**Kick-off: tracked pool cleaning robot**

We are taking on a corded, tracked robot that cleans the floor and walls of private pools. A consumer brand will sell it under its own name and we build it under contract. Its customers are owners who now vacuum by hand, and who expect to empty the filter from the top without turning a wet machine over. It sits in the middle of the market: cost counts in every part, but returns for leaks would cost the brand more.

**Volume:** 60,000 a year.

**Targets**
- Pools up to 10 x 5 m and 2.5 m deep, floor and walls, in one 2.5 hour cycle.
- At least 10 m³/h of water through the filter.
- Filter of at least 2.5 litres that holds grit down to 0.15 mm.
- At most 420 mm long, 320 mm wide and 340 mm high; at most 6.5 kg dry.
- Owners lift it out full of water, by hand or by its cable: 150 N either way. Lifting out a full filter: 60 N.
- 100 cycles a year for three years, in chlorinated water, sand and sun. Electrics to IP68.
- No finger may reach the pump's moving parts.
- The owner can clear hair from the pump with one household screwdriver.

**Must mate with**
- The brand's poolside supply: 30 V DC, 100 W, 3.3 A, with the only stop button.
- Its floating cable: 16.5 m, 8 mm thick, two cores of 1 mm².

Processes and suppliers are open.

---

### What the pool asks for

The largest pool has 50 m² of floor and 75 m² of wall. A mouth 150 mm wide would cover that in 9,000 s at 125 / 0.15 / 9,000 = 0.09 m/s without any overlap. I aim for 0.15 m/s. The flow is 2.8 litres a second.

The load cases are 150 N at the nose or the cable, 60 N at the filter, a stalled drive, 0.25 bar of water, and the climb.

### Where the water goes, and what turns the robot

| Choice | Taken | Alternative | Why it loses |
|---|---|---|---|
| Pump and filter | Filter first | Pump first | Leaves and hair would pass an impeller with about 1 mm of tip clearance |
| Jet | Upright pump, jet up and back | Pump lying down, jet straight back | Nothing presses the robot to the wall |
| Steering | One gearmotor and a one-way clutch | Two gearmotors | Two of this unit in line need 2 x (95 + 28) = 246 mm between walls 190 mm apart; a smaller pair still adds a wet shaft seal and a motor bridge |

So the basket stands in front, over the mouth, and one sealed block with both motors stands behind it. The price of the steering is that the robot turns only in reverse, and always about its right track.

### Holding on to the wall

The outlet's slanted mouth is about 15 cm², so 2.8 l/s leaves at 1.85 m/s and pushes with 2.8 x 1.85 = 5 N. If the jet leaves square to the mouth, nearly 4 N drives the robot up the wall and over 3 N presses it on.

Two foam floats of 0.43 litres, high in the shell, trim the flooded robot to an estimated 5 N. The tracks then carry about 1 N by friction. That is a thin margin, to be tested.

### Filter and lid

The basket holds about 3 litres behind 530 cm² of 100 micron cloth. A rubber flap closes its inlet when the pump stops.

Lid and basket lift out together by a U-shaped handle. Folded, the handle's hooks reach 3.9 mm under the deck and lock the lid. Raised, it frees the lid, so nobody can hang the robot on it. The robot is lifted by a crossbar in its nose. A sprung latch lets the basket drop for emptying; its hooks lie below its pivot, so weight does not open it.

### One motor for two tracks and a brush

The gearmotor gives 1.5 N m at 110 rpm. Equal gears, then 14 teeth into a 56-tooth ring in each rear wheel, give 27.5 rpm and 0.15 m/s.

| | Needed at the motor | Available |
|---|---|---|
| 20 N of track pull | 20 x 0.0515 / 4 = 0.26 N m | |
| Brush, 0.3 N m (estimate) | 0.18 N m | |
| Sum | 0.44 N m | 1.5 N m, 2 N m peak |

Grip is the limit, not torque. In reverse a hook holds the right wheel while the clutch slips.

The front left wheel drives the brush through two idlers at 60 / 28 = 2.1 times wheel speed, in the same direction, so it scrubs instead of rolling.

Tooth stresses at the 2 N m peak:
- Rear pinion, all torque on one side: 190 N / (15 x 1.5 x 0.31) = 27 MPa.
- Idlers, with the brush jammed: 193 N / (15 x 1.25 x 0.29) = 35 MPa. This is the worst tooth.

Both sums leave out the notch at the root, which is still drawn sharp. The rear, clutch and motor pinions and the idlers need a root radius before release, and their life under repeated stalls is to be tested.

The motor's own bearings carry 123 N, 25 mm out from its face. The supplier must confirm that.

### Pump and power

A 64 mm axial impeller sits directly on a 2,800 rpm motor of 0.18 N m, which is 53 W at the shaft. The outlet costs 1.7 kPa, the mouth 0.4 kPa and the outlet's grille, where the water speeds up from 1.0 to 1.4 m/s, about 0.2 kPa. Even at 3 kPa the water takes only 8 W, so 10 m³/h looks reachable.

The cable's 0.58 ohm leaves about 28 V. Pump and drive draw 2.3 + 0.9 = 3.2 A. The controller holds their sum to 3.25 A by slowing the pump.

### Materials and processes

At 60,000 a year moulds pay for nearly every shape, so walls are drafted and screws run straight into plastic.

| Pieces | Material | Process | What it asks of the shape |
|---|---|---|---|
| Chassis, motor housing and cover, wheels, impeller, cable clamp | PP-GF30 | Injection moulding | Slides for side bosses and the shaft seat |
| Shells, hood, handle, side plates | ASA, for sun | Injection moulding; the hood is then laser-marked | Shells part at their widest line |
| Lid | Clear PC | Injection moulding | Slides for pin holes and windows |
| Basket, cowl, flow tube, guard, brush core | PP | Injection moulding | Leaning edges where mould halves shut |
| Gears, clutch, hook, wheel bushes, axle sleeve, latch | Acetal | Injection moulding | Long teeth thin along their length |
| Shaft bushes | HDPE | Injection moulding | Parted at the flange |
| Tracks; brush skin, blade row | TPU; TPE | Injection moulding | Lugs and fins soft enough to strip off slides |
| Flaps; filter cloths | EPDM; PP | Die cutting | Flat outlines |
| Floats | Closed-cell foam | Beads fused in a mould | Thick blocks |
| Shafts | 316 hexagon bar | Sawn, turned, tapped | No keys |
| Springs | Stainless 316 wire | Coiled | Closed ends |
| Board | FR4 | Two layers | Flat |

Bought: both motors, 8 x 22 x 7 shaft seals, O-ring, M16 gland, grommet, plugs, pins, clips, washers and stainless screws.

### Keeping the block dry

The block has two rotary shaft seals, one gland and one 3 mm O-ring in a groove 2.25 mm deep, squeezed by a quarter under ten screws. Eight motor screws also pass its walls, each with an O-ring under its head.

The cable passes a grommet and is gripped by a screwed clamp in the upper shell, so the gland only seals. A slack loop between them lets the shells lift off. The three plugs on the board cannot be swapped.

### Assembly and service

1. Bushes, drain flaps and blade row go on the chassis, then the transmission shaft, its clutch end built up on the bench.
2. The closed motor block drops into four sockets and is screwed from below.
3. Brush, cowl, axles, idlers, wheels, tracks and side plates follow. The tracks stretch 2% over the wheels and need no tensioner.
4. The shells are joined round the floats and go on with four screws.
5. Impeller, guard and hood go in from above; lid, basket and handle come last.

For hair, two screws free the hood, the guard lifts out, and one more screw frees the impeller, which comes up the tube. One cross-head driver fits all three.

### Check against the brief

- **Size:** met, about 372 x 290 x 303 mm over tracks, side plates and hood, where 420 x 320 x 340 mm is allowed.
- **Mass:** met, 5.5 kg dry against 6.5 kg.
- **Coverage:** 0.15 x 0.15 x 9,000 = 200 m² swept for 125 m². Turns and overlap to be tested.
- **Flow, and cleaning walls:** to be tested.
- **Filter:** volume met, about 3 litres for the 2.5 asked. The cloth holds 100 micron, but gaps of 0.3 mm round the inlet and 0.4 mm at the basket's rim bypass it, so grit of 0.15 mm can slip past: missed. Each gap needs a soft lip that closes it. How the lip at the rim lets the basket hook into the lid and swing by 14 degrees has to be worked out; whether lid and basket still seat easily is to be tested.
- **150 N at the crossbar:** over a 110 mm span, 4.1 N m at most in a closed box section. Screws and shells to be tested.
- **150 N at the cable:** the clamp bites 0.5 mm into the jacket from each side; to be tested.
- **60 N at the filter:** with all of it on the latch's two legs, each bends at 30 N x 3.1 mm / (9 x 2.5² / 6) = 10 MPa. Handle, pins and lid are still to be worked out, and the whole chain to be tested.
- **IP68 and 750 hours:** to be tested. Lip seals in sandy, chlorinated water and the motors' brushes are the weak spots.
- **Three years of sun and chlorine:** not shown. The lid needs a UV-stabilised grade of PC, and the acetal parts, which chlorine attacks, have to be aged in pool water under load.
- **Fingers:** met with the hood on. Inlet slots are under 5 mm. The blades lie 60 mm below the top of the outlet grille, where openings of 10 mm would stop a 12 mm test finger but not a thin child's. So its rings stand 6 mm apart and are at least 1.2 mm thick, which leaves 6 - 1.2 = 4.8 mm; the smallest child's test finger is 5.6 mm thick. The grille keeps 20 cm² open, more than the 15 cm² of the slanted mouth, which still sets the jet's speed and its push on the wall.
- **Hair clearing:** one driver undoes everything, but only a finger on a blade, some 55 mm down the tube, keeps the impeller from turning with its screw; to be tested. With the supply still on, the pump could start under that finger, so the hood is laser-marked, in letters 4 mm high: "Unplug the supply first". The guard lies flush and its gaps let no finger in, so the driver's tip, wedged in a gap, has to lift its 8 g out; to be tested.
- **Supply:** 3.2 A in normal running. The 3.25 A limit plus 20 mA for the controller leaves only 1% of the 3.3 A, so the limit's accuracy is to be tested.
- **Cost:** not costed. Parts, moulds and assembly have to be priced at 60,000 a year before release.

The model that follows does not yet have the soft lips that I ask for under filter, nor the root radii that the pinions and idlers need. Both hold up its release: the brief's grit gets through, and sharp roots weaken the teeth.

design.py (build123d, millimetres) builds the pieces and their assembly, and ends with product, the parts list, where each made piece names the folder of its shop programs. Its other words: bodies: what moves as one, the first standing still; joins: how the copies of a body hold; joints: a tree, each at 0 in the pose drawn; after: joints that move first; holds_by: the pair that keeps a setting, or hand, or load; stops: copies that meet at the end of a range; couples: gears, screws, belts and cables; followers: pushed along until they touch; rolls: how it runs on the floor; springs: their two ends; cables: drawn only; order: each copy with the way it comes from, and how far; show: about six seconds of the product at work; comes_out: pulls right out; along: threaded on before the wire is fixed; in_place: wound, tied or threaded where it sits; limbs: a latch, tab or flap that bends as part of its piece; yearly: how many are made in a year; spec: the ratings, loads, sizes and flows of such a product; turn: leaves its place by turning; drives: what moves each axis. Part 1 of 4:

FILE: design.py
"""Tracked pool cleaning robot with a top-access filter basket. It faces -y; x runs across it."""

import math
from functools import cache

from build123d import *


WALL = 2.5
SEAM = 0.4  # gap between neighbouring mouldings
CLOSE_GAP, LID_GAP = 0.2, 0.05  # where the pump would draw water past the basket; the lid lies on the deck
LAP_SKIN, LAP_PLAY, LAP_H, LAP_FRONT = 1.2, 0.15, 2, -120  # the lapped joint of the shells
DRAFT = 0.6
SLOPE = math.tan(math.radians(DRAFT))
SHUT_DRAFT = 4  # on the edges of windows, where the halves of the mould shut on each other
ROOT_R, COVE_R = 0.7, 0.8  # at the roots of ribs and bosses, and where curved walls meet; flat walls meet with half their thickness
SIDES = (1, -1)
FAR = 200  # beyond the robot, for cutting bodies

# Axles (y, z), wheels and tracks. Stations across the robot are distances from its middle.
FRONT_AXLE, REAR_AXLE = (-132, 51), (132, 56)
FRONT_R, REAR_R = 45, 50
WHEEL_IN, WHEEL_FLANGE, WHEEL_FACE = 101.5, 138.5, 143
HUB_IN, HUB_OUT, WHEEL_HUB_D, HUB_RECESS_D = 109.3, 133, 15.5, 20
WHEEL_BUSH_D, WHEEL_BUSH_L, COLLAR_D, COLLAR_T, WHEEL_PLAY = 10.5, 7, 13, 1, 0.3  # a bush in each end of the hub
DISH_R, DISH_DEPTH = 27, 3
FRONT_RIBS, REAR_RIBS, RIB_W, RIB_H = 28, 31, 3.2, 2.8
TRACK_IN, TRACK_OUT, TRACK_BAND, TRACK_LUG = 101, 141, 2.5, 3.5
TRACK_NEUTRAL = 1.5  # pitch line over the wheel
TRACK_TEETH, TRACK_TOOTH_H = 80, 2.5
TRACK_LUGS = 64
LUG_OUTSIDE, LUG_INSIDE = [(-21, 2.5), (-3, 2.9), (5, 6.9), (21, 7.9)], [(21, 3.6), (7, 2.8), (2.5, 0)]  # half of a forked lug: across, along
LUG_DRAFT = 21

# Flank in plan at its seam: x, y, and how far it has curved in 50 below and 50 above the seam
FLANK = [(103, -190, 5.5, 0.5), (111.5, -160, 4.8, 0.5), (119, -125, 3, 1.8), (124, -85, 2.2, 3.5), (127, -40, 2, 4.5), (126.5, 5, 2.2, 5), (123, 50, 2.5, 5.8),
         (117.5, 85, 2.5, 6.5), (111.5, 115, 2, 7.5), (106, 135, 1.2, 7.5), (97, 145, 0.8, 9), (80, 149.5, 0.3, 10), (45, 152, 0.3, 10), (0, 153, 0.3, 10)]
TAIL_ROW = 9  # where the tail begins
SEAM_LINE = [(-150, 193), (-98, 199), (-33, 205), (20, 213), (55, 221), (92, 231), (130, 240), (160, 245)]  # y, z
# Nose in plan at the crossbar: x, y, and how far it has curved back 60 above the recess
NOSE = [(130, -117, 11), (122, -135, 11), (114, -148, 10.5), (105, -157, 9.5), (94, -163, 8.5), (74, -169, 7.5), (50, -173.5, 7.5), (0, -177, 7.5)]
LEG_FOOT, LEG_TOP, LEG_R, LEG_T = (75, 117), (58, 179), 6, 2.3  # x, z: where the seam runs round the recess
LIP_T, LIP_FOOT = 0.9, 126  # the lower shell's lip behind each leg
# Roof: y, half width, heights of the ridges, the trough and the hump in its middle
ROOF = [(-185, 108, 236, 233, 234), (-145, 115, 253, 249, 250), (-110, 118, 263, 257, 258), (-70, 120, 272, 262, 264), (-25, 120, 278, 266, 270),
        (25, 119, 282, 269.5, 274), (85, 112, 283, 271.5, 274.5), (130, 105, 282, 271, 274), (165, 99, 277, 267, 270)]
HUMP_X, HUMP_FOOT_X, TROUGH_X, RIDGE_X = 34, 48, 60, 77
SHOULDER = [(0.6, 0, 3), (1, 1, 7), (1, 8, 24)]  # control points: share of its width, further out, below the ridge
# Underside of the shell: y, half width on the chassis, rise for each millimetre outward
BELLY = [(-185, 93, 0.8), (-165, 97, 0.8), (-140, 102, 0.9), (-115, 106, 1.3), (-90, 110, 1.9), (-68, 115, 2.8), (-45, 118, 2.5), (0, 117, 2.7), (35, 113, 2.8),
         (69, 105, 2.2), (95, 99, 2.9), (115, 94, 3.8), (140, 74, 2.7), (165, 50, 2.2)]
RIM_LINE = [(-180, 100), (-168, 106), (-145, 118), (-115, 126.5), (-95, 124), (-72, 118), (-48, 116.5), (0, 118), (25, 120.5), (48, 125), (72, 126.5), (98, 120), (125, 112), (160, 110)]
TAIL_FOOT, TAIL_KNEE = (140, 110), (153, 170)  # y, z; its foot is wide enough to cover a tub that draws past the spur gear
UPPER_SCOOP = [(-120, 120, 236), (-20, 121.5, 249), (90, 112.5, 261)]  # y, x, z of the floor line
LOWER_SCOOP = [(-65, 124.3, 171), (10, 122.7, 173), (85, 115.3, 189)]

# Grip well behind the crossbar: its waist, and how its side walls lean
WAIST_Z, WELL_BACK, WELL_BACK_X = 193, -128, 43.5
WELL_BELOW, WELL_ABOVE = (0.284, 0.15), (0.42, 0.3)  # widening a millimetre of height, and of depth
BAR_FOOT, BAR_TOP, BAR_BACK = 173, 201, -152
NICHE_AT, NICHE_SIZE = (60.5, -148), (10.5, 7)  # in plan

# Lid, handle and latch
LID_WALL, LID_R, LID_END, LID_X = 2.2, 1, 86, 120.3
LID_LINE = [(-185, 232), (-142, 241), (-93, 250), (-40, 258.5), (22, 264), (86, 267.5), (120, 268)]  # y, z
LID_DIP = [(56, 220), (73, 237)]  # x, z: its edge drops along the grip well
HANDLE_T, HANDLE_PIVOT, HANDLE_END = 4, (-18, 270), -14
HANDLE_IN_X, HANDLE_OUT_X, HANDLE_FRONT, HANDLE_BACK = 81, 103, -123, -83
KNUCKLE_R, HANDLE_HEEL_R, HANDLE_LIP, HANDLE_SWING = 4, 8.5, 5, 90
LUG_X, LUG_T = (82, 97), 4
HOOK_FRONT, HOOK_BACK, HOOK_TOE, HOOK_DROP, HOOK_R = -7, -1, 3.4, 12, 15.8  # the handle's hooks, from its pivot
DETENT_W, DETENT_T, DETENT_Z, DETENT_BITE, DETENT_SWING = 12, 1.6, 242, 0.75, 3  # the tab that keeps the handle folded
PIN_D, PIN_HOLE_D, PIN_PLAY_D, PIN_BOSS_D = 3, 2.98, 3.3, 7  # the pins are tight in handle and latch, and free in the polycarbonate
HANDLE_PIN, LATCH_PIN = (77, 32), (29, 16)  # inner end and length
POCKET_X, POCKET_FRONT, POCKET_BACK, POCKET_FLOOR, POCKET_LIP = 39, -124.5, -97.5, 222.8, 233
LATCH_PIVOT, LATCH_X, LATCH_FRONT, LATCH_TOP = (-107.5, 229.5), 38, -123, 235
LATCH_LEG, LATCH_LEG_X, LATCH_HOOK, LATCH_SWING = (-105.5, -103), (27, 36), 2.8, 18
LATCH_SPRING_Y, LATCH_SPRING = -117.5, dict(wire=0.5, outer=7, active_coils=4, free_length=14, fitted_length=10)
LATCH_STOP_Y = -121.2
BADGE_AT, BADGE_SIZE, RELIEF = 9, (30, 34), 0.8
PLATEAU = [(27, -14), (33, -6), (33.5, 45)]  # x, y: the raised field round the badge
BEAD_W, BEAD_H = 2.4, 1.8  # round the hood
CHEEK_RIB, CHEEK_RIB_T = [(-126.5, 233.5), (-120, 239), (-105, 246), (-101, 246)], 2.2  # y, z: the top of the rib on each side of the latch
LIP_LEDGES = [(227, 0.7), (222.5, 1.4)]  # z, how far it stands out
VENTS, VENT_D = [(24, 16), (RIDGE_X - 1, 16)], 4  # x, y: they let the air out of the basket

# Outlet hood: y, half width and height of its arches
PUMP_Y = 70
HOOD_SEAT, HOOD_X, HOOD_FRONT, HOOD_BACK = 274, 38.5, 29, 117
HOOD = [(33, 17, 1.5), (40, 25, 8.5), (50, 30, 15.5), (65, 33, 22.5), (85, 34, 27.5), (112, 34, 30)]
HOOD_MOUTH = [(84, 303), (106, 277)]  # y, z
HOOD_CREASE = [(33, 0.04), (50, 0.05), (65, 0.11), (85, 0.2), (112, 0.25)]  # y, share of the arch below its shoulder's crease
GUARD_D, GUARD_FLANGE, GUARD_FOOT, GUARD_KEY, GUARD_FLOAT = 64.4, (68.4, 1.2), 262, (8, 4), 0.6  # the grille under the hood

# Side plates
PLATE_EDGE, PLATE_CROWN, PLATE_END, PLATE_SEAT = 141, 145, 108, 116
PLATE_SCREWS = [(-63, 56), (58, 57)]  # y, z
RIM_END, RIM_ROOT_R = 92, 1  # the rims end short of the dishes round the wheels

# Brush
BRUSH_X, BRUSH_R, SLEEVE_R, CORE_R = 91, 51.5, 31, 28.5
BRUSH_ROWS, BRUSH_FINS = 18, 7
BRUSH_HOLE_D, BRUSH_HOLE_TURN = 2.5, -90  # the row of holes between two rows of fins
CORE_KEYS, CORE_HOLE_D, CORE_PORT_D, CORE_PORT_R = 6, 6, 12, 18.5  # the roller floods and drains through ports in its ends

# Chassis
CHASSIS_WALL, CHASSIS_X, CHASSIS_FLOOR, CHASSIS_FRONT, CHASSIS_BACK = 2.8, 98, 12, -77, 125
CHEEK_R, CHEEK_IN, CHASSIS_CORNER = 41, 94.2, (90.5, 112.5)  # the rear corners step in to x at y
TRACK_TABS = [(-115, 105, 110), (80, 114, 113)]  # y, underside, reach
TAB_SIZE = (28, 3.5)
HOOD_GROOVES = (-40, 0, 40)
MOUTH_Y, MOUTH_SIZE = -50, (150, 22)
BLADE_Y, BLADE_X, BLADE_COUNT, BLADE_SCREWS = -29, 85, 10, (-60, 0, 60)
DRAIN_AT, DRAIN_HOLES, DRAIN_D = [(48, 6), (-48, 6)], (-16, 0, 16), 11
FLAP_T, FLAP_R, DRAIN_SCREWS, DRAIN_SCREW_Y = 1.5, 4, (-15, 15), -13
SPIGOT_D, SQUEEZE = 5, 0.2  # screws through rubber seat on a spigot that is this much shorter than the rubber

# Rear cowl: half width, front edge, its reach back and its half height; its ribs
COWL_X, COWL_FRONT, COWL_REACH, COWL_HIGH = 94, 126, 56, 46
COWL_RIBS, COWL_RIB_W, COWL_RIB_H = (-76, -38, 0, 38, 76), 2.4, 4

# Screws in plastic: shank, pilot hole, clearance hole, boss
SCREW_D, PILOT_D, CLEAR_D, BOSS_D = 3.5, 2.8, 3.9, 7.6
SMALL_D, SMALL_PILOT_D, SMALL_BOSS_D = 2.9, 2.3, 6.2
TOWERS = [(105, -55, 241), (105, 20, 248), (66, 121, 257)]  # x, y, top
TOWER_BORE, TOWER_WALL = 10, 2.3
BAR_SCREW = (35, -164.5, 184)  # x, y, top of its cup
SHELL_PEG, REAR_SCREW, FRONT_SCREW = (84, -146), (50, 124), (84, -98, 119)  # x, y, top of its boss
SHELL_SLIP, SLOT_W = 1.4, 4.3  # the rear cups place the shell on the chassis; its front pegs and screws lie in slots
HOOD_SCREW, HOOD_SPIGOT = (27, 111, 261), (6.4, 1.2)  # x, y, foot of its boss; across and long
FLOOR_OPENINGS = [(92, -88, 110), (73, -112, -60)]  # half width, front, back
FLOAT_Z, FLOAT_GRIP = (170, 232), 0.5  # the floats trim it to 0.5 kg in water
FLOAT_PLAN = [(94, -90), (117, -90), (120, -55), (119.5, 20), (114, 55), (101, 113), (87, 137), (55, 141), (55, 104), (68, 90), (68, 30), (94, 30)]

# Basket: half width, front and back at its floor and at its rim
BASKET_WALL, BASKET_Z = 2, (56, 246)
BASKET_FLOOR, BASKET_RIM = (86, -72, 17), (89.5, -94.5, 21)
SKIRT_Z, SKIRT_PLAY, STOP_Y = 237, 0.4, (-80, 9)
TONGUE_X, TONGUE_Z, TONGUE_L, TONGUE_LIP, BASKET_SWING = (48, 64), (239.6, 242), 5, 2, 14  # it hooks into the back of the lid's skirt
SHELF_X, SHELF_FRONT, SHELF_TOP = 41, -112, 220.3  # and by this shelf on the latch
THROAT_TOP, THROAT_PLAY, CHIMNEY_TOP, INLET_SCREWS = 66, 0.3, 76, (-55, 0, 55)  # the throat stands 10 deep in the chimney
MESH_Z, SIDE_MESH_FOOT, MESH_T, MESH_LAP, BASKET_BAR = (84, 200), 63, 0.3, 4, 5
FLOOR_WINDOW = (-20, 10)  # y; the basket drains through its floor

# Gears: 25 degree involutes with room for sand
PRESSURE_ANGLE, BACKLASH, TOOTH_ROOT = 25, 0.18, 0.3  # the radius at the root is in modules
MODULE, SPUR_TEETH, PINION_TEETH, RING_TEETH = 1.5, 24, 14, 56
BRUSH_MODULE, FRONT_RING_TEETH, IDLER_TEETH, SUN_TEETH = 1.25, 60, 13, 28
GEAR_IN, GEAR_OUT = 105, 120
SPUR_IN, SPUR_OUT, SPUR_HUB_IN, SPUR_CRADLES = 78, 86, 73, (75, 89)
SPUR_HUB_OUT, GATE_SINK, GATE_POCKET_W = 91.9, 0.5, 3  # the spur gear's gate lies in a pocket, and its vestige clears the pinion
HUB_D, DRIVE_PIN_X, DRIVE_PIN_L = 13, 73.5, 20  # the hubs on the motor shafts, and the pinion's cross pin
HEX_AF, HEX_PLAY, JOURNAL_D, RUNNING_PLAY = 8, 0.1, 7.5, 0.25
END_THREAD, END_THREAD_DEPTH, END_DRILL_D, END_DRILL_DEPTH = 4, 11, 3.3, 14
AXLE_END, SHAFT_END = HUB_OUT + COLLAR_T + WHEEL_PLAY, GEAR_OUT + 0.1
NAVE_IN, NAVE_WAIST, NAVE_D = 92.5, 106, 14  # the pinions' hubs, which run in the bushes
BUSH_IN, BUSH_SEAT, BUSH_D, BUSH_FLANGE_D, BUSH_FLANGE_T = 93, 103, 18, 22, 1.5
BUSH_KEY = (2.4, 1)  # wide and high
STUD_D, IDLER_ANGLE = 8, 0
RATCHET_TEETH, RATCHET_R, RATCHET_ROOT, RATCHET_WALL, RATCHET_IN = 14, 22, 18.5, 2, 122
PAWL_W, PAWL_HUB_D, PAWL_ARM, PAWL_SWING = 7, 14, (2.5, 10), 12  # its arm lies between these distances from its line of pull
PAWL_END = GEAR_OUT + PAWL_W
AXLE_SHOULDER, CLUTCH_SHOULDER = HUB_IN - COLLAR_T - WHEEL_PLAY, NAVE_IN - 0.2
DOG_TEETH, DOG_H, DOG_R, DOG_BACK = 6, 2, 6.8, 81
DOG_FACE = NAVE_IN - DOG_H + 0.1
CLUTCH_SPRING = dict(wire=0.7, outer=11.6, active_coils=4, free_length=22, fitted_length=12)
CLIP_GROOVE_D, CLIP_T, SHIM_T = 6, 0.7, 0.5  # DIN 6799 and DIN 988
SHAFT_AT = (REAR_AXLE[0] - MODULE * (RING_TEETH - PINION_TEETH) / 2, REAR_AXLE[1])
MOTOR_Z, SPUR_SPREAD = 43, 0.2  # the spread takes up the scatter of the mouldings
MOTOR_AT = (SHAFT_AT[0] - math.sqrt((MODULE * SPUR_TEETH + SPUR_SPREAD) ** 2 - (SHAFT_AT[1] - MOTOR_Z) ** 2), MOTOR_Z)

# Motor block
BLOCK_WALL, BLOCK_X, BLOCK_Y, BLOCK_R = 2.8, (-72, 58), (35, 103), 9  # its room at the flange
FLANGE_Z, FLANGE_T, FLANGE_W, COVER_FLANGE_T = 77, 4.2, 13.5, 3.5
ORING_CORD, GROOVE_W, GROOVE_DEPTH, GROOVE_OUT, GROOVE_R = 3, 4.2, 2.25, 3.6, 0.5
BLOCK_BOSS_FOOT, COVER_TOP, SOCKET_LAND, SOCKET_H = 64, 120, 0.6, 2.7
COVER_SCREWS = [(x, y) for x in (-60, -7, 46) for y in (25.5, 112.5)] + [(x, y) for x in (-81.5, 67.5) for y in (44, 94)]
BLOCK_SCREWS = [(x, y) for x in (-34, 20) for y in (25.5, 112.5)]
BOARD_Z, BOARD_T, BOARD_AT, BOARD_SIZE, BOARD_HOLES = 85, 1.6, (-4, 68), (112, 63), (102, 54)
BOARD_R, BOARD_HOLE_D = 5, 3.2
GEARMOTOR_D, GEARBOX_L, GEARMOTOR_L, GEARMOTOR_PCD, GEARMOTOR_FACE = 42, 40, 95, 35, 57
PUMP_MOTOR_D, PUMP_MOTOR_L, PUMP_MOTOR_PCD, PUMP_FACE = 57, 88, 40, 184
MOTOR_SHAFT_D, MOTOR_FLAT, MOTOR_PILOT_D, MOTOR_SHAFT_L, MOTOR_FLAT_L = 8, 7, 18, 28, 14
SEAL_D, SEAL_W = 22, 7  # DIN 3760
GLAND_AT, GLAND_HOLE = (-54, 86), 16.2  # M16 x 1.5
IMPELLER_D, IMPELLER_H, IMPELLER_BLADES, IMPELLER_TWIST = 64, 12, 4, 64
TUBE_WALL, TUBE_FEET, TUBE_FOOT_Z, TUBE_FOOT_T, TUBE_INLET_Z, TUBE_TOP = 2.2, (36, 26), 130, 3, 200, 268
TERMINAL_Y = 13
CAGE_FLARE, TUBE_LEG_W, TUBE_LEG_DRAFT = 1.1, 16, 3.2  # the halves of the mould shut in the cage's slots and beside the legs, which therefore lean
CAGE_BARS, CAGE_BAR, CAGE_RING = 32, (2.8, 2.6), (170, 176)  # deep and wide; z. Slots under 5 keep a child's finger from the impeller
CABLE_D, CABLE_X = 8, -42
GROMMET_HOLE, GROMMET_D, GROMMET_T, GROMMET_LIP, GROMMET_SLEEVE = 12, 16, 3, 2, 25
CLAMP_Y, CLAMP_SPAN, CLAMP_W, CLAMP_T, CLAMP_BITE = 136, 22, 9, 3, 0.5  # the cable's anchorage in the upper shell
CABLE_EXIT, CABLE_SKEW = (150.8, 243.7), 2.5  # y, z on the seam, and the tail's slant there
# No plug mates with another's header: JST VH with two ways, JST XH with two, and JST VH with three, the middle one empty
PLUGS = {"supply": (-53, 68), "travel": (-50, 52), "pump": (44, 68)}
PLUG_PITCH, PLUG_HOLE_D = {"supply": 3.96, "travel": 2.5, "pump": 7.92}, {"supply": 1.7, "travel": 1, "pump": 1.7}
PLUG_SIZE = {"supply": (8.4, 7.8, 16.5), "travel": (5.8, 7.4, 9.8), "pump": (8.4, 11.8, 16.5)}  # mated


# ---------------------------------------------------------------- shapes that many pieces share

def curve(table, x, column=1):
    """A smooth value at x from rows (x, value, ...): a cubic through the rows, straight beyond their ends."""
    xs, vs = [row[0] for row in table], [row[column] for row in table]
    rates = [(d - c) / (b - a) for a, b, c, d in zip(xs, xs[1:], vs, vs[1:])]
    inner = [(p * (c - b) + q * (b - a)) / (c - a) for p, q, a, b, c in zip(rates, rates[1:], xs, xs[1:], xs[2:])]
    slopes = [2 * rates[0] - inner[0], *inner, 2 * rates[-1] - inner[-1]]
    if not xs[0] < x < xs[-1]:
        k = 0 if x <= xs[0] else -1
        return vs[k] + slopes[k] * (x - xs[k])
    k = max(i for i, a in enumerate(xs) if a <= x)
    h = xs[k + 1] - xs[k]
    t = (x - xs[k]) / h
    return (1 + 2 * t) * (1 - t) ** 2 * vs[k] + t * (1 - t) ** 2 * h * slopes[k] + t * t * (3 - 2 * t) * vs[k + 1] + t * t * (t - 1) * h * slopes[k + 1]


def steps(first, last, count):
    return [first + (last - first) * k / (count - 1) for k in range(count)]


def polar(radius, angle, centre=(0, 0)):
    return centre[0] + radius * math.cos(math.radians(angle)), centre[1] + radius * math.sin(math.radians(angle))


def peg(d, z0, z1, at=(0, 0), draft=DRAFT, plane=Plane.XY):
    """A boss, pin or hole of diameter d at z0 that narrows by its draft on the way to z1."""
    base = Plane(plane.from_local_coords((*at, z0)), plane.x_dir, plane.z_dir * (1 if z1 > z0 else -1))
    long = abs(z1 - z0)
    return Solid.make_cone(d / 2, d / 2 - long * math.tan(math.radians(draft)), long, base) if draft else Solid.make_cylinder(d / 2, long, base)


def oblong(d, z0, z1, at, draft=DRAFT):
    """The same, longer by SHELL_SLIP along the robot."""
    def outline(z, wide):
        with BuildSketch(Plane((*at, z))) as slot:
            SlotCenterToCenter(SHELL_SLIP, wide, rotation=90)
        return slot.sketch.face().outer_wire()
    return Solid.make_loft([outline(z0, d), outline(z1, d - 2 * abs(z1 - z0) * math.tan(math.radians(draft)))], ruled=True)


def cross_peg(d, x0, x1, at, draft=DRAFT):
    """The same across the robot, at (y, z)."""
    return peg(d, x0, x1, at, draft, Plane.YZ)


def brick(x0, x1, y0, y1, z0, z1):
    return Solid.make_box(abs(x1 - x0), abs(y1 - y0), abs(z1 - z0), Plane((min(x0, x1), min(y0, y1), min(z0, z1))))


def rounded(x0, x1, y0, y1, z, r):
    outline = Wire.make_polygon([(x0, y0, z), (x1, y0, z), (x1, y1, z), (x0, y1, z)])
    return Face(outline).fillet_2d(r, outline.vertices()).outer_wire() if r else outline


def tub(x0, x1, y0, y1, z0, z1, r=0, draft=DRAFT):
    """A block with corners of radius r that has these sizes at z0 and narrows by its draft on the way to z1."""
    e = abs(z1 - z0) * math.tan(math.radians(draft))
    return Solid.make_loft([rounded(x0, x1, y0, y1, z0, r), rounded(x0 + e, x1 - e, y0 + e, y1 - e, z1, r and max(r - e, 0.3))], ruled=True)


def side_prism(points, x0=-FAR, x1=FAR):
    """An outline of (y, z) points drawn across the robot."""
    return Solid.extrude(Face(Wire.make_polygon([(x0, y, z) for y, z in points])), (x1 - x0, 0, 0))


def front_prism(half, y0, y1, radii=()):
    """An outline of (x, z) points and their mirror images, drawn along the robot; radii round its first corners."""
    points = [*half, *((-x, z) for x, z in reversed(half))]
    outline = Face(Wire.make_polygon([(x, y0, z) for x, z in points]))
    for (x, z), radius in zip(half, radii):
        outline = outline.fillet_2d(radius, [v for v in outline.vertices() if math.hypot(abs(v.X) - x, v.Z - z) < 0.01])
    return Solid.extrude(outline, (0, y1 - y0, 0))


def skyline(line, rise, x):
    """The outline at x of all that lies above a line of (y, z) rows, raised by rise square to itself."""
    ys = steps(-FAR, FAR, 41)
    edge = Edge.make_spline([(x, y, curve(line, y) + rise * math.hypot(1, curve(line, y + 0.5) - curve(line, y - 0.5))) for y in ys])
    return Wire([edge, *Wire.make_polygon([edge @ 1, (x, FAR, 2 * FAR), (x, -FAR, 2 * FAR), edge @ 0], close=False).edges()])


def above(line, rise=0.0):
    return Solid.extrude(Face(skyline(line, rise, -FAR)), (2 * FAR, 0, 0))


def corners(part, way=1, least=50):
    """The edges at which two faces turn by more than least degrees: inside corners (way 1) or outside ones (-1)."""
    sides = {}
    for face in part.faces():
        for edge in face.edges().filter_by(lambda edge: edge.length > 0.01):
            sides.setdefault(edge, []).append((face.normal_at(edge @ 0.5), edge % 0.5))
    turn = lambda first, second: way * second[0].cross(first[0]).dot(first[1])
    return ShapeList(edge for edge, pair in sides.items() if len(pair) == 2 and turn(*pair) > math.sin(math.radians(least)))


def within(x=(0, FAR), y=(-FAR, FAR), z=(0, 2 * FAR)):
    """Picks the edges that lie in these spans, on either side of the robot."""
    return lambda edge: all(low <= value <= high for spot in edge.positions((0, 0.5, 1)) for value, (low, high) in zip((abs(spot.X), spot.Y, spot.Z), (x, y, z)))


def creases(part, *picks):
    """The inside corners, shallow ones too, that are longer than 10 and lie where one of the picks says."""
    return corners(part, 1, 25).filter_by(lambda edge: edge.length > 10 and any(pick(edge) for pick in picks))


def eased(body, radius, pick=lambda edge: True):
    """The body with its outside edges rounded. Cut away, it leaves a hollow with round corners."""
    return body.solid().fillet(radius, corners(body, -1).filter_by(pick))


def mirrored(*shapes):
    """The shapes, and their mirror images on the other side of the robot."""
    return [*shapes, *(shape.mirror(Plane.YZ) for shape in shapes)]


# ---------------------------------------------------------------- the skin

def plan_curve(half, z, inset, corner=0):
    """The edges of a symmetric curve in plan through half's points, each moved in by inset(row); it is divided at the row corner."""
    rows = [*half, *((-row[0], *row[1:]) for row in half[-2::-1])]
    spots = [Vector(row[0], row[1], z) for row in rows]
    run = [sum((b - a).length for a, b in zip(spots[:k], spots[1:k + 1])) for k in range(len(spots))]
    guide = Edge.make_spline(spots, parameters=run)
    normals = [guide.tangent_at(spot).cross(Vector(0, 0, 1)) for spot in spots]
    inward = [n if n.dot(Vector(0, 0, z) - spot) > 0 else -n for n, spot in zip(normals, spots)]
    spots = [spot + n * inset(row) for spot, n, row in zip(spots, inward, rows)]
    whole, ends = Edge.make_spline(spots, parameters=run), sorted({0, corner, len(rows) - 1 - corner, len(rows) - 1})
    return [Edge.make_spline(spots[a:b + 1], [whole.tangent_at(spots[k]) for k in (a, b)], parameters=run[a:b + 1], scale=False) for a, b in zip(ends, ends[1:])]


@cache
def flank(inset=0.0):
    """The barrel of flanks and tail. It is widest along the seam, from which both shells draw."""
    def section(z):
        def lean(row):
            high = z - curve(SEAM_LINE, row[1])
            return inset + abs(high) * math.tan(math.radians(1)) + row[2 if high < 0 else 3] * (min(abs(high), 110) / 50) ** 2
        edges = plan_curve(FLANK, z, lean, TAIL_ROW)
        return Wire([*edges, Edge.make_line(edges[-1] @ 1, edges[0] @ 0)])
    return Solid.make_loft([section(z) for z in steps(98, 290, 17)])


@cache
def nose(inset=0.0):
    """All that lies behind the front face."""
    def section(z):
        edge, = plan_curve(NOSE, z, lambda row: inset + (z - LEG_TOP[1]) * 1.3 * SLOPE + row[2] * (max(z - LEG_TOP[1], 0) / 60) ** 2)
        back = Wire.make_polygon([edge @ 1, (-FAR, -100, z), (-FAR, FAR, z), (FAR, FAR, z), (FAR, -100, z), edge @ 0], close=False)
        return Wire([edge, *back.edges()])
    return Solid.make_loft([section(z) for z in steps(88, 298, 15)])


@cache
def roof(inset=0.0):
    """All that lies under the top: two ridges with round shoulders, the trough between them and its hump."""
    def section(y):
        width, ridge, trough, hump = (curve(ROOF, y, column) for column in (1, 2, 3, 4))
        kink = inset * (ridge - trough) / 40  # keeps the wall's thickness on the ridge's slope
        top = [(HUMP_X, hump), (HUMP_FOOT_X, trough + 0.3), (TROUGH_X + kink, trough), (RIDGE_X + kink, ridge)]
        top = [(x, y, z - inset) for x, z in top]
        shoulder = [top[-1], *((RIDGE_X + (width - RIDGE_X) * share + out - inset * drop / 22, y, ridge - drop - inset * (1 - drop / 50)) for share, out, drop in SHOULDER)]
        flip = lambda points: [(-x, y, z) for x, y, z in reversed(points)]
        foot = [shoulder[-1], (width + 40, y, ridge - 70), (width + 40, y, 0)]
        return Wire([*Wire.make_polygon(flip(top) + top, close=False).edges(), Edge.make_bezier(*shoulder),
                     *Wire.make_polygon(foot + flip(foot), close=False).edges(), Edge.make_bezier(*flip(shoulder))])
    return Solid.make_loft([section(y) for y in steps(-185, 165, 11)])


@cache
def belly(inset=0.0):
    """All that lies inside the sloping underside, which cuts the arch over the front wheels."""
    def section(y):
        x, rise, z = curve(BELLY, y), curve(BELLY, y, 2), curve(RIM_LINE, y)
        x -= inset * math.hypot(1, 1 / rise, curve(BELLY, y + 0.5) - curve(BELLY, y - 0.5))
        half = [(x - 8 / rise, y, z - 8), (x + 50, y, z + 50 * rise), (x + 50, y, 2 * FAR)]
        return Wire.make_polygon(half + [(-x, y, z) for x, y, z in reversed(half)])
    return Solid.make_loft([section(y) for y in steps(-185, 165, 21)])


def ahead_of_corner(flank_inset, nose_inset, z0, z1):
    """All beside the left front corner that lies ahead of the edge where flank and nose meet, between two heights."""
    edge = (flank(flank_inset) & nose(nose_inset)).edges().sort_by_distance((*NOSE[2][:2], WAIST_Z))[0]
    line = Edge.make_spline([(NOSE[4][0], spot.Y, spot.Z) for spot in edge.positions(steps(0, 1, 41)) if z0 < spot.Z < z1])
    back = Wire.make_polygon([line @ 1, (NOSE[4][0], -FAR, (line @ 1).Z), (NOSE[4][0], -FAR, (line @ 0).Z), line @ 0], close=False)
    return Solid.extrude(Face(Wire([line, *back.edges()])), (FAR, 0, 0))


def well_half(lean, height, grow):
    """The grip well from its waist up or down by height."""
    def section(rise):
        back = WELL_BACK + grow + abs(rise) * 2 * SLOPE
        x = lambda y: WELL_BACK_X + grow * math.hypot(1, *lean) + abs(rise) * lean[0] + (WELL_BACK - y) * lean[1]
        return Wire.make_polygon([(side * x(y), y, WAIST_Z + rise) for side, y in ((1, back), (-1, back), (-1, -FAR), (1, -FAR))])
    return Solid.make_loft([section(-math.copysign(2, height)), section(height)], ruled=True)


@cache
def well(lean, height, grow=0.0):
    """Half of the well, less the crossbar that spans it."""
    g = grow
    bar = [(-FAR - 1, BAR_FOOT + g), (BAR_BACK - 4 - g, BAR_FOOT + g), (BAR_BACK - g, WAIST_Z), (BAR_BACK - 3 - g * 0.7, BAR_TOP - 1 - g), (-168, BAR_TOP - g), (-FAR - 1, BAR_TOP - 14 - g)]
    return well_half(lean, height, grow) - side_prism(bar)


def scoop(line, way, inset):
    """The cutter of a lens-shaped facet on the flank. way: 1 if the facet looks up, -1 if down."""
    def section(y):
        x, z = curve(line, y) - inset, curve(line, y, 2)
        return Wire.make_polygon([(x, y, z), (x + 8, y, z - way * 16), (x + 8, y, z + way * 22), (x - 0.6, y, z + way * 22)])
    return Solid.make_loft([section(y) for y in steps(line[0][0] - 15, line[-1][0] + 15, 7)])


@cache
def upper_zone(grow=0.0):
    """What belongs to the upper shell: all above the seam, and the front skin down to the feet of its two legs."""
    (x0, z0), (x1, z1) = LEG_FOOT, LEG_TOP
    legs = front_prism([(x1 - grow, z1 - grow), (x0 - grow, z0 - grow), (124, z0 - grow), (124, WAIST_Z + 8)], -FAR + 5, -128, (LEG_R - grow, LEG_R + grow))
    return above(SEAM_LINE, -grow) + (legs - nose(LEG_T + grow))


@cache
def lap(inset, rise):
    """The inner part of the wall up to rise above the seam, where the lower shell's lip stands in the upper shell."""
    return flank(inset) - above(SEAM_LINE, rise) - brick(-FAR - 1, FAR + 1, -FAR - 1, LAP_FRONT - rise, 0, 2 * FAR + 1)


@cache
def lower_body(inset=0.0):
    (y0, z0), (y1, z1) = TAIL_FOOT, TAIL_KNEE
    tail = side_prism([(y0 - inset - (y1 - y0) / 2, z0 - (z1 - z0) / 2), (y1 - inset + (y1 - y0), z1 + (z1 - z0)), (FAR, z1), (FAR, 0)])
    return (flank(inset) & nose(inset) & belly(inset) & above(RIM_LINE, inset + SEAM / 2)) - tail - well(WELL_BELOW, -100, inset) - mirrored(scoop(LOWER_SCOOP, -1, inset))


def hood_plan(grow, z):
    with BuildSketch(Plane.XY.offset(z)) as plan:
        with Locations((0, (HOOD_FRONT + HOOD_BACK) / 2)):
            Rectangle(2 * (HOOD_X + grow), HOOD_BACK - HOOD_FRONT + 2 * grow)
        fillet(plan.vertices().group_by(Axis.Y)[0], 26 + grow)
        fillet(plan.vertices().group_by(Axis.Y)[-1], 6 + grow)
    return plan.sketch.face().outer_wire()


def hood_block(grow, z0, z1):
    """The outline of the hood's flange as a block that narrows from z0 to z1."""
    return Solid.make_loft([hood_plan(grow, z0), hood_plan(grow - abs(z1 - z0) * 2 * SLOPE, z1)], ruled=True)


def over_deck(grow=0.0):
    """All above the lid's edge, which dips along the grip well."""
    (x0, z0), (x1, z1) = LID_DIP
    return above(LID_LINE, -grow) + front_prism([(x0 + grow * 0.4, z0 - grow), (x1 + 20 + grow * 0.4, z1 + 20 - grow)], -FAR + 2, POCKET_BACK + 6 + grow)


@cache
def lid_zone(grow=0.0, lower=0.0):
    """The lid's room: above the deck, ahead of the tail and round the hood. Its edge may reach lower toward the deck."""
    rear = side_prism([(LID_END + grow - 1, 230), (LID_END + grow + 2, 320), (FAR + 1, 320), (FAR + 1, 401), (FAR + 2, 401), (FAR + 2, 230)], -FAR - 1, FAR + 1)
    zone = over_deck(grow + lower) - rear - hood_block(0.8 - grow, 255, 300)
    return zone if grow > 0 else eased(zone, COVE_R, within(y=(0, LID_END + 1), z=(260, 270)))


@cache
def top_body(inset=0.0):
    """The skin above the seam, from which the upper shell and the lid are cut."""
    return (flank(inset) & nose(inset) & roof(inset)) - well(WELL_ABOVE, 85, inset)


@cache
def upper_body(inset=0.0):
    return top_body(inset) - lid_zone(inset) - hood_block(0.9 + inset, 300, HOOD_SEAT - inset) - mirrored(scoop(UPPER_SCOOP, 1, inset))


# ---------------------------------------------------------------- shells, lid and hood

def seat_z(y):
    """Where a boss of the lower shell stands in its cup on the chassis."""
    return round(curve(RIM_LINE, y)) - 4


def both(rows):
    return [(side * row[0], *row[1:]) for row in rows for side in SIDES]


def tower_room(x, y, top, grow=0.0):
    """The hollow of a screw tower, open below."""
    foot = CHASSIS_X
    return peg(TOWER_BORE + 2 * grow + 2 * (top - foot) * SLOPE, foot, top - WALL + grow * WALL / TOWER_WALL, (x, y))


def niches(grow=0.0):
    """The blind niches in the walls of the grip well."""
    (x, y), (wide, long) = NICHE_AT, NICHE_SIZE
    return mirrored(tub(x - wide / 2 - grow, x + wide / 2 + grow, y - long / 2 - grow, y + long / 2 + grow, 121, BAR_FOOT - 4 + grow, 2.5 + grow))


def cable_hole(grow=0.0):
    return peg(GROMMET_HOLE + 2 * grow, 0, 16, draft=0, plane=Plane((CABLE_X, CABLE_EXIT[0] - 8, CABLE_EXIT[1]), z_dir=(0, 1, 0)))


@cache
def make_lower_shell():
    x, y, top = BAR_SCREW
    with BuildPart() as shell:
        add(lower_body())
        add(eased(lower_body(WALL), 1.2), mode=Mode.SUBTRACT)
        add(upper_zone(SEAM) - lap(LAP_SKIN + LAP_PLAY, LAP_H), mode=Mode.SUBTRACT)
        add(mirrored(ahead_of_corner(WALL - LIP_T, LEG_T + SEAM, LIP_FOOT, BAR_TOP)), mode=Mode.SUBTRACT)  # blunts the flanks' lips behind the legs
        add([tub(-half, half, front, back, 135, 100, 20) for half, front, back in FLOOR_OPENINGS], mode=Mode.SUBTRACT)  # basket and motor block pass through the floor
        add([niche & lower_body(WALL / 2) for niche in niches(2.2)])
        add(niches(), mode=Mode.SUBTRACT)
        for tower in both(TOWERS):
            add(tower_room(*tower, TOWER_WALL) & above(RIM_LINE, WALL / 2))
            add([eased(tower_room(*tower), ROOT_R), peg(CLEAR_D, tower[2] + 1, tower[2] - 4, tower[:2], 0)], mode=Mode.SUBTRACT)
        for at in both([SHELL_PEG, REAR_SCREW]):  # they stand in the chassis's cups
            z = seat_z(at[1])
            floor = curve(RIM_LINE, at[1]) + WALL / 2
            add([peg(BOSS_D, floor, z, at), peg(BOSS_D, floor, z + 14, at)])
            add(peg(PILOT_D, z, z + 12, at), mode=Mode.SUBTRACT)
        for *at, z in both([FRONT_SCREW]):  # cups for the screws that a driver reaches through the basket's bay
            add(oblong(12.2, curve(RIM_LINE, at[1]) + WALL, z, at) - above(RIM_LINE, WALL - 0.5))
            add([oblong(8, z + 12, z + WALL, at), oblong(SLOT_W, z - 1, z + 4, at, 0)], mode=Mode.SUBTRACT)
        for at in both([(x, y)]):  # cups for the crossbar's screws
            add(peg(12, BAR_FOOT + 1, top, at))
            add([peg(7.8, BAR_FOOT - 1, top - WALL, at), peg(CLEAR_D, top + 1, top - 4, at, 0)], mode=Mode.SUBTRACT)
        add(cable_hole(), mode=Mode.SUBTRACT)
        facets, grip, tower_roots = within(x=(110, FAR), z=(165, 190)), within(x=(40, 65), y=(WELL_BACK - 1, WELL_BACK + 2)), within(x=(55, FAR), y=(-70, FAR), z=(113, 120))
        fillet(creases(shell.part, facets, grip, tower_roots), ROOT_R)
    return shell.part


def hanging_boss(at, foot, top):
    """A screw boss that hangs from a ceiling, and its pilot hole."""
    spread = 2 * (top - foot) * SLOPE
    return peg(BOSS_D - 0.4 + spread, top, foot, at), peg(PILOT_D + 0.1, foot, top - 1, at, DRAFT * 0.85)


CLAMP_SCREWS = [(CABLE_X + side * CLAMP_SPAN / 2, CLAMP_Y) for side in SIDES]


def cable_seat(rise, grow=0.0):
    """The cable where it passes the clamp, raised by rise."""
    return peg(CABLE_D + 2 * grow, -CLAMP_W, CLAMP_W, draft=0, plane=Plane((CABLE_X, CLAMP_Y, CABLE_EXIT[1] + rise), z_dir=(0, 1, 0)))


def cable_anchor():
    """Two bosses that ribs tie to the tail, and two saddles between them."""
    z, top = CABLE_EXIT[1], curve(ROOF, CLAMP_Y, 3) + 2
    ceilings = [curve(ROOF, CLAMP_Y, column) - WALL for column in (4, 3)]  # under the hump and under the trough
    with BuildPart() as anchor:
        add([hanging_boss(at, z, top)[0] for at in CLAMP_SCREWS])
        add([tub(x - 1.2, x + 1.2, CLAMP_Y, CABLE_EXIT[0] + 2, top, z + LAP_H + 2) for x, _ in CLAMP_SCREWS])
        add([tub(CLAMP_SCREWS[1][0], CLAMP_SCREWS[0][0], y - 1.1, y + 1.1, top, z) for y in (CLAMP_Y - 2.4, CLAMP_Y + 2.4)])
        add([cable_seat(-CLAMP_BITE), *(hanging_boss(at, z, ceiling + 0.8)[1] for at, ceiling in zip(CLAMP_SCREWS, ceilings))], mode=Mode.SUBTRACT)
        add(upper_body(WALL / 2), mode=Mode.INTERSECT)
    return anchor.part


def guard_flange(grow, top):
    """The outlet guard's flange and the key that clocks it."""
    (d, thick), (wide, long) = GUARD_FLANGE, GUARD_KEY
    rim = PUMP_Y + d / 2
    return peg(d + 2 * grow, top, HOOD_SEAT - thick, (0, PUMP_Y), 0) + brick(-wide / 2 - grow, wide / 2 + grow, rim - 2, rim + long + grow, HOOD_SEAT - thick, top)


def ridge_vents(grow=0.0):
    """Notches across the lid's rear seam, by which air leaves both ridges."""
    return mirrored(tub(RIDGE_X - 4 - grow, RIDGE_X + 4 + grow, LID_END - 2.5 - grow, LID_END + 6 + grow, 286, 277 - grow, 1.5 + grow, SHUT_DRAFT))


def upper_hollow():
    """The inside of the upper shell, coved along the deck, the tail, the crossbar and the back of the grip well."""
    hollow = upper_body(WALL).solid()
    bar, ceiling, seat = within(z=(WAIST_Z, BAR_TOP)), within(z=(BAR_TOP, 2 * FAR)), within(x=(0, HUMP_FOOT_X + 1), y=(0, HOOD_BACK + 5))
    return hollow.fillet(COVE_R, corners(hollow, -1, 40).filter_by(lambda edge: bar(edge) or ceiling(edge) and not seat(edge) and edge.length > 10))


@cache
def make_upper_shell():
    x, y, z = HOOD_SCREW
    spigot, deep = HOOD_SPIGOT
    ceilings = [curve(LID_LINE, y) - WALL / 2 if y < LID_END else curve(ROOF, y, 3) + 1.5 for _, y, _ in both(TOWERS)]
    bosses = [hanging_boss(tower[:2], tower[2], top) for tower, top in zip(both(TOWERS), ceilings)]
    bosses += [hanging_boss(at[:2], at[2], BAR_TOP - 1.7) for at in both([BAR_SCREW])]
    with BuildPart() as shell:
        add(upper_body())
        add(upper_hollow(), mode=Mode.SUBTRACT)
        add(upper_zone(), mode=Mode.INTERSECT)
        add(deck_openings(), mode=Mode.SUBTRACT)
        add(lap(LAP_SKIN, LAP_H + 0.3), mode=Mode.SUBTRACT)
        add([boss for boss, _ in bosses])
        fillet(shell.edges(Select.NEW).filter_by(within(x=(TOWERS[0][0] - BOSS_D, FAR))), ROOT_R)
        add([hole for _, hole in bosses], mode=Mode.SUBTRACT)
        add(peg(GUARD_FLANGE[0] + 6, HOOD_SEAT - 1, HOOD_SEAT - WALL - deep, (0, PUMP_Y), 2))  # seat of the outlet guard
        add([guard_flange(GUARD_FLOAT, HOOD_SEAT + 1), peg(GUARD_D + 2 * GUARD_FLOAT, HOOD_SEAT - 5, HOOD_SEAT + 1, (0, PUMP_Y), 0)], mode=Mode.SUBTRACT)
        for at in both([(x, y)]):  # bosses for the hood's screws
            add([peg(spigot + 4.6, HOOD_SEAT - 1, HOOD_SEAT - WALL - deep, at), peg(BOSS_D, HOOD_SEAT - 1, z, at)])
            add([peg(spigot + 0.3, HOOD_SEAT + 1, HOOD_SEAT - deep, at), peg(PILOT_D + 0.1, HOOD_SEAT, z - 1, at)], mode=Mode.SUBTRACT)
        add(cable_anchor())
        add([cable_hole(), *ridge_vents()], mode=Mode.SUBTRACT)
        facets, trough, grip = within(x=(105, FAR), z=(240, 263)), within(x=(TROUGH_X - 1, TROUGH_X + 1), y=(LID_END, FAR)), within(x=(40, 65), y=(WELL_BACK - 1, WELL_BACK + 1))
        fillet(creases(shell.part, facets, trough, grip), COVE_R)
    return shell.part


@cache
def make_cable_clamp():
    z, half = CABLE_EXIT[1], CLAMP_SPAN / 2 + CLAMP_W / 2
    outline = tub(CABLE_X - half, CABLE_X + half, CLAMP_Y - CLAMP_W / 2, CLAMP_Y + CLAMP_W / 2, z, z - CABLE_D, 3, 1)
    with BuildPart() as clamp:
        add([brick(CABLE_X - half - 1, CABLE_X + half + 1, CLAMP_Y - CLAMP_W / 2 - 1, CLAMP_Y + CLAMP_W / 2 + 1, z - CLAMP_T, z + 1), cable_seat(CLAMP_BITE, CLAMP_T)])
        add(outline, mode=Mode.INTERSECT)
        add([cable_seat(CLAMP_BITE), *(peg(CLEAR_D, z - CLAMP_T - 1, z + 1, at, 0) for at in CLAMP_SCREWS)], mode=Mode.SUBTRACT)
    return clamp.part


def hook_ways(front, back, grow=0.0, draft=DRAFT):
    """The slots that the handle's hooks swing in, from and to these distances behind its pivot. They keep their size under the knuckles, whatever their draft."""
    g = grow + (276 - HANDLE_PIVOT[1] + 7) * max(math.tan(math.radians(draft)) - SLOPE, 0)
    return mirrored(tub(LUG_X[1] - 0.9 - g, LUG_X[1] + LUG_T + 0.9 + g, HANDLE_PIVOT[0] + front - g, HANDLE_PIVOT[0] + back + g, 276, 255, 0, draft))


def deck_openings():
    half, front, back = BASKET_RIM
    return [tub(-half - 4, half + 4, front - 12, back + 4, 275, 208, 8), tub(-SHELF_X - 2, SHELF_X + 2, SHELF_FRONT - 1.5, front, 230, 208, 3),
            *mirrored(tub(TONGUE_X[0] - 2, TONGUE_X[1] + 2, back, back + TONGUE_L + 1.2, 267, 255, 1)), *hook_ways(-HOOK_DROP - 1, HOOK_BACK + 0.5, draft=0)]


def handle_block(gap, ahead=0.0):
    """The U of the handle in plan, with a gap all round and more of it ahead; it narrows downward."""
    def outline(z, g):
        front = HANDLE_FRONT - ahead
        half = [(0, front - g), (TROUGH_X, front - g), (RIDGE_X, front - 4 - g), (HANDLE_OUT_X - 8 + g / 2, front + 5 - g),
                (HANDLE_OUT_X + g, front + 19 - g / 2), (HANDLE_OUT_X + g, HANDLE_END + g), (HANDLE_IN_X - g, HANDLE_END + g),
                (HANDLE_IN_X - g, HANDLE_BACK + 5 + g / 2), (HANDLE_IN_X - 8 - g / 2, HANDLE_BACK + g)]
        return Wire.make_polygon([(x, y, z) for x, y in half[1:]] + [(-x, y, z) for x, y in half[:0:-1]])
    return Solid.make_loft([outline(240, gap - 0.6), outline(290, gap + 0.3)], ruled=True)


def lid_hollows(grow):
    """The handle's bed, its two knuckle pockets, the finger notch and the latch's pocket."""
    y, z = HANDLE_PIVOT
    g, side = grow + 0.6, grow * 4 / 3 + 0.6  # the low sides of the bed are thicker than the wall
    bed = handle_block(side + 0.05, 1.55 + g - side) - roof(HANDLE_T + 0.3 + grow)  # the handle swings forward a little as it rises
    knuckles = mirrored(tub(HANDLE_IN_X - side - 0.5, HANDLE_OUT_X + side + 0.5, y - KNUCKLE_R - 2 - g, y + HANDLE_HEEL_R - 0.1 + g, 290, z - KNUCKLE_R - g, 0, 1))
    notch = front_prism([(POCKET_X + 3 + grow * 0.4, POCKET_LIP - grow), (TROUGH_X + 2 + grow * 0.4, 253 - grow), (TROUGH_X + 3 + grow * 0.4, 280)], -150, POCKET_BACK - 4 + grow)
    pocket = tub(-POCKET_X - 0.6 - grow, POCKET_X + 0.6 + grow, POCKET_FRONT - 0.6 - grow, POCKET_BACK + 0.6 + grow, 275, POCKET_FLOOR - grow, 2 + grow)
    return [bed, notch, *(hollow if grow else eased(hollow, LID_R) for hollow in (*knuckles, pocket))]


@cache
def lid_body(inset=0.0, way=0):
    """The lid as a solid block. way: the steps of the handle's bed and the long creases are coved on the outside (1), or on the inside (-1)."""
    bed, *pockets = lid_hollows(inset)
    body = top_body(inset) - bed
    if way:
        body = body.solid().fillet(LID_R, corners(body, way).filter_by(within(x=(0, HANDLE_OUT_X + 5), y=(HANDLE_FRONT, 0), z=(251, 280))))
    for pocket in pockets:
        body -= pocket
    if way:
        steep = corners(body, way)
        body = body.solid().fillet(LID_R, [edge for edge in corners(body, way, 25) if edge.length > 40 and edge not in steep and edge.center().Z > LID_DIP[1][1]])
    return body


LATCH_UNDER = POCKET_FLOOR + LATCH_SPRING["fitted_length"]


def latch_stop_z():
    """The height of the pressed latch's underside over its stop."""
    (y, z), swing = LATCH_PIVOT, math.radians(LATCH_SWING)
    return z + (LATCH_UNDER - z) / math.cos(swing) + (LATCH_STOP_Y - y) * math.tan(swing)


DETENT_Y = POCKET_BACK + 0.6 - (275 - DETENT_Z) * SLOPE  # the pocket's back wall, where the handle's tab clicks in


def detent_groove():
    return brick(-DETENT_W / 2 - 1, DETENT_W / 2 + 1, DETENT_Y - 1, DETENT_Y + DETENT_BITE + 0.2, DETENT_Z - 2.5, DETENT_Z + 0.7)


def tongue_windows(back):
    return mirrored(brick(TONGUE_X[0] - 0.5, TONGUE_X[1] + 0.5, BASKET_RIM[2], back, TONGUE_Z[0], TONGUE_Z[1] + TONGUE_LIP + 0.4))

def lid_relief():
    """The field round the badge, the badge and the bead round the hood."""
    wide, long = BADGE_SIZE
    with BuildPart() as field:
        with BuildSketch(Plane.XY.offset(265)):
            Polygon(*PLATEAU, *((-x, y) for x, y in reversed(PLATEAU)), align=None)
        extrude(amount=15)
        add(roof(-RELIEF), mode=Mode.INTERSECT)
    with BuildPart() as badge:
        with BuildSketch(Plane.XY.offset(265)):
            with Locations((0, BADGE_AT)):
                Polygon((0, -long / 2), (wide / 2.6, -long / 2.8), (wide / 2, long / 4), (wide / 4, long / 2), (-wide / 4, long / 2), (-wide / 2, long / 4), (-wide / 2.6, -long / 2.8), align=None)
        extrude(amount=15)
        add(roof(-2 * RELIEF), mode=Mode.INTERSECT)
    with BuildPart() as relief:
        add([field.part, badge.part, hood_block(1.2 + BEAD_W, 265, 280) & roof(-BEAD_H)])
        add(roof(1.0), mode=Mode.SUBTRACT)
    return relief.part


def pocket_trim():
    """The ribs on both sides of the latch, and the ledges on the lip in front of it."""
    x, lip = POCKET_X + 0.9, WELL_BACK + (POCKET_LIP - WAIST_Z) * 2 * SLOPE
    outline = side_prism([(CHEEK_RIB[0][0], POCKET_LIP - 1), *CHEEK_RIB, (CHEEK_RIB[-1][0], POCKET_LIP - 1)])
    rib = outline & tub(x, x + CHEEK_RIB_T, -FAR, 0, POCKET_LIP - 1, 260)
    return [*mirrored(rib), *(tub(-POCKET_X - out, POCKET_X + out, lip - out - 0.3, lip + 1, LID_DIP[0][1] + LID_GAP, z, 0, 2) for z, out in LIP_LEDGES)]


@cache
def make_lid():
    half, front, back = BASKET_RIM
    with BuildPart() as skirt:  # takes the basket's rim
        add(tub(-half - 3, half + 3, front - 3, back + 3, 285, SKIRT_Z, 10))
        add(tub(-half - 0.3, half + 0.3, front - SKIRT_PLAY, back + SKIRT_PLAY, SKIRT_Z - 1, 286, 7.2, 0.5), mode=Mode.SUBTRACT)
        add(lid_body(LID_WALL / 2), mode=Mode.INTERSECT)
    with BuildPart() as ribs:
        add(mirrored(*(tub(half - 3.5, half + 1.5, y - 1, y + 1, 284, BASKET_Z[1] + 0.2, 0, 0.5) for y in STOP_Y)))  # they hold the basket down
        (y, z), r = LATCH_PIVOT, PIN_BOSS_D / 2
        add(mirrored(tub(POCKET_X + 1.4, sum(LATCH_PIN) + 0.3, y - r - 0.3, y + r + 0.3, z + 25, z - r, 0)))  # bearings of the latch's pins
        y, z = HANDLE_PIVOT
        add(mirrored(tub(HANDLE_PIN[0] - 2.5, HANDLE_IN_X - 2, y - 1.2, y + 1.2, 284, z - r)))  # the handle's pins are pressed up to these ribs
        add(lid_body(LID_WALL / 2), mode=Mode.INTERSECT)
    with BuildPart() as lid:
        add(lid_body(0, 1))
        add(lid_body(LID_WALL, -1), mode=Mode.SUBTRACT)
        add(lid_relief())
        add(lid_zone(-SEAM, SEAM - LID_GAP), mode=Mode.INTERSECT)
        add(skirt.part)
        fillet(lid.edges(Select.NEW), COVE_R)
        add([ribs.part, *pocket_trim()])
        add(tongue_windows(back + 5), mode=Mode.SUBTRACT)
        add(mirrored(brick(LID_X, FAR, -FAR, FAR, 0, 2 * FAR)), mode=Mode.SUBTRACT)  # a land for the gate
        add(mirrored(cross_peg(PIN_BOSS_D, HANDLE_OUT_X + 1.5, sum(HANDLE_PIN), HANDLE_PIVOT, 0)))
        add(mirrored(cross_peg(PIN_PLAY_D, HANDLE_PIN[0] - 0.2, FAR, HANDLE_PIVOT, 0), cross_peg(PIN_PLAY_D, POCKET_X - 2, sum(LATCH_PIN) + 2, LATCH_PIVOT, 0)), mode=Mode.SUBTRACT)
        add([*hook_ways(-HOOK_R - 0.8, 0, draft=SHUT_DRAFT), detent_groove()], mode=Mode.SUBTRACT)
        add([*ridge_vents(), *(peg(VENT_D, 290, 268, at, 0) for at in both(VENTS))], mode=Mode.SUBTRACT)
        add(peg(LATCH_SPRING["outer"] - 1.4, POCKET_FLOOR - 1, POCKET_FLOOR + 2, (0, LATCH_SPRING_Y), 5))  # the spring's seat
        add(mirrored(brick(LATCH_LEG_X[0] - 0.7, LATCH_LEG_X[1] + 0.7, LATCH_LEG[0], LATCH_LEG[1] + LATCH_HOOK + 0.8, POCKET_FLOOR - 4, POCKET_FLOOR + 1)), mode=Mode.SUBTRACT)
        add(mirrored(tub(5.5, LATCH_X - 4, LATCH_STOP_Y, LATCH_STOP_Y + 1.3, latch_stop_z(), POCKET_FLOOR - 1, 0, -1)))  # the pressed latch lands on these ribs
    return lid.part


def lug_slab(x0, x1):
    """All between x0 and x1 round the handle's pivot, narrowing downward by its draft."""
    y, z = HANDLE_PIVOT
    return tub(x0, x1, y - HOOK_R, y + HOOK_R, z + 10, z - HOOK_R - 1)


@cache
def make_handle():
    """Folded, its two hooks lie under the deck and lock the lid in its middle. Raised, it frees the lid and carries only that and the basket:
    the robot cannot hang on it, and is lifted by its crossbar."""
    (y, z), r = HANDLE_PIVOT, KNUCKLE_R - 0.5
    with BuildPart() as handle:
        add(handle_block(0))
        add(roof(-0.2), mode=Mode.INTERSECT)
        add(roof(HANDLE_T - 0.2), mode=Mode.SUBTRACT)
        with BuildPart(mode=Mode.PRIVATE) as lugs:
            for x in LUG_X:
                with BuildSketch(Plane.YZ.offset(x)):
                    with BuildLine():
                        eye = ThreePointArc((y - r, z), (y, z - r), (y + r, z))
                        Polyline(eye @ 1, (y + r + 0.2, z + 12), (y - r - 0.2, z + 12), eye @ 0)
                    make_face()
                extrude(amount=LUG_T)
            with BuildSketch(Plane.YZ.offset(LUG_X[1])):  # the hook
                with BuildLine():
                    sole = RadiusArc((y + HOOK_FRONT, z - math.sqrt(HOOK_R ** 2 - HOOK_FRONT ** 2)), (y + HOOK_TOE - 0.3, z - math.sqrt(HOOK_R ** 2 - (HOOK_TOE - 0.3) ** 2)), -HOOK_R)
                    Polyline(sole @ 1, (y + HOOK_TOE, z - HOOK_DROP - 1), (y + HOOK_TOE - 2, z - HOOK_DROP), (y + HOOK_BACK, z - HOOK_DROP), (y + HOOK_BACK, z + 12),
                             (y + HOOK_FRONT - 0.4, z + 12), sole @ 0)
                make_face()
            extrude(amount=LUG_T)
            add(roof(0.6), mode=Mode.INTERSECT)
        add(mirrored(*(lugs.part & lug_slab(x, x + LUG_T) for x in LUG_X)))
        add(cross_peg(PIN_HOLE_D, -FAR, FAR, HANDLE_PIVOT, 0), mode=Mode.SUBTRACT)
        back, tip = DETENT_Y - 0.6, DETENT_Y + DETENT_BITE
        tab = side_prism([(back - DETENT_T - 0.1, DETENT_Z + 16), (back + 0.1, DETENT_Z + 16), (back - 0.1, DETENT_Z + 1), (tip, DETENT_Z), (tip, DETENT_Z - 1),
                          (back - 0.4, DETENT_Z - 3.5), (back - DETENT_T + 0.2, DETENT_Z - 3.5)])
        add(tab & tub(-DETENT_W / 2, DETENT_W / 2, -FAR, 0, DETENT_Z + 17, DETENT_Z - 5))
        add(brick(-FAR, FAR, y + 0.5, FAR, z, 2 * FAR) - cross_peg(2 * HANDLE_HEEL_R, -FAR, FAR, HANDLE_PIVOT, 0), mode=Mode.SUBTRACT)  # the heels clear the lid
        under = curve(ROOF, HANDLE_FRONT, 3) - HANDLE_T
        lip = [rounded(-x, x, HANDLE_FRONT + e, HANDLE_FRONT + 3.4 - e, level, 0) for x, e, level in ((TROUGH_X - 3, 0.5, under + 2), (POCKET_X + 5, 0.7, under - HANDLE_LIP))]
        add(Solid.make_loft(lip, ruled=True))
        add([tub(x - 1.1, x + 1.1, HANDLE_FRONT + 0.7, HANDLE_FRONT + 12, under + 3.6, under - HANDLE_LIP - 1.5, 0, 2) for x in steps(-30, 30, 11)])  # finger ribs
    return handle.part


LATCH_HOOK_Z = SHELF_TOP - WALL - 0.05
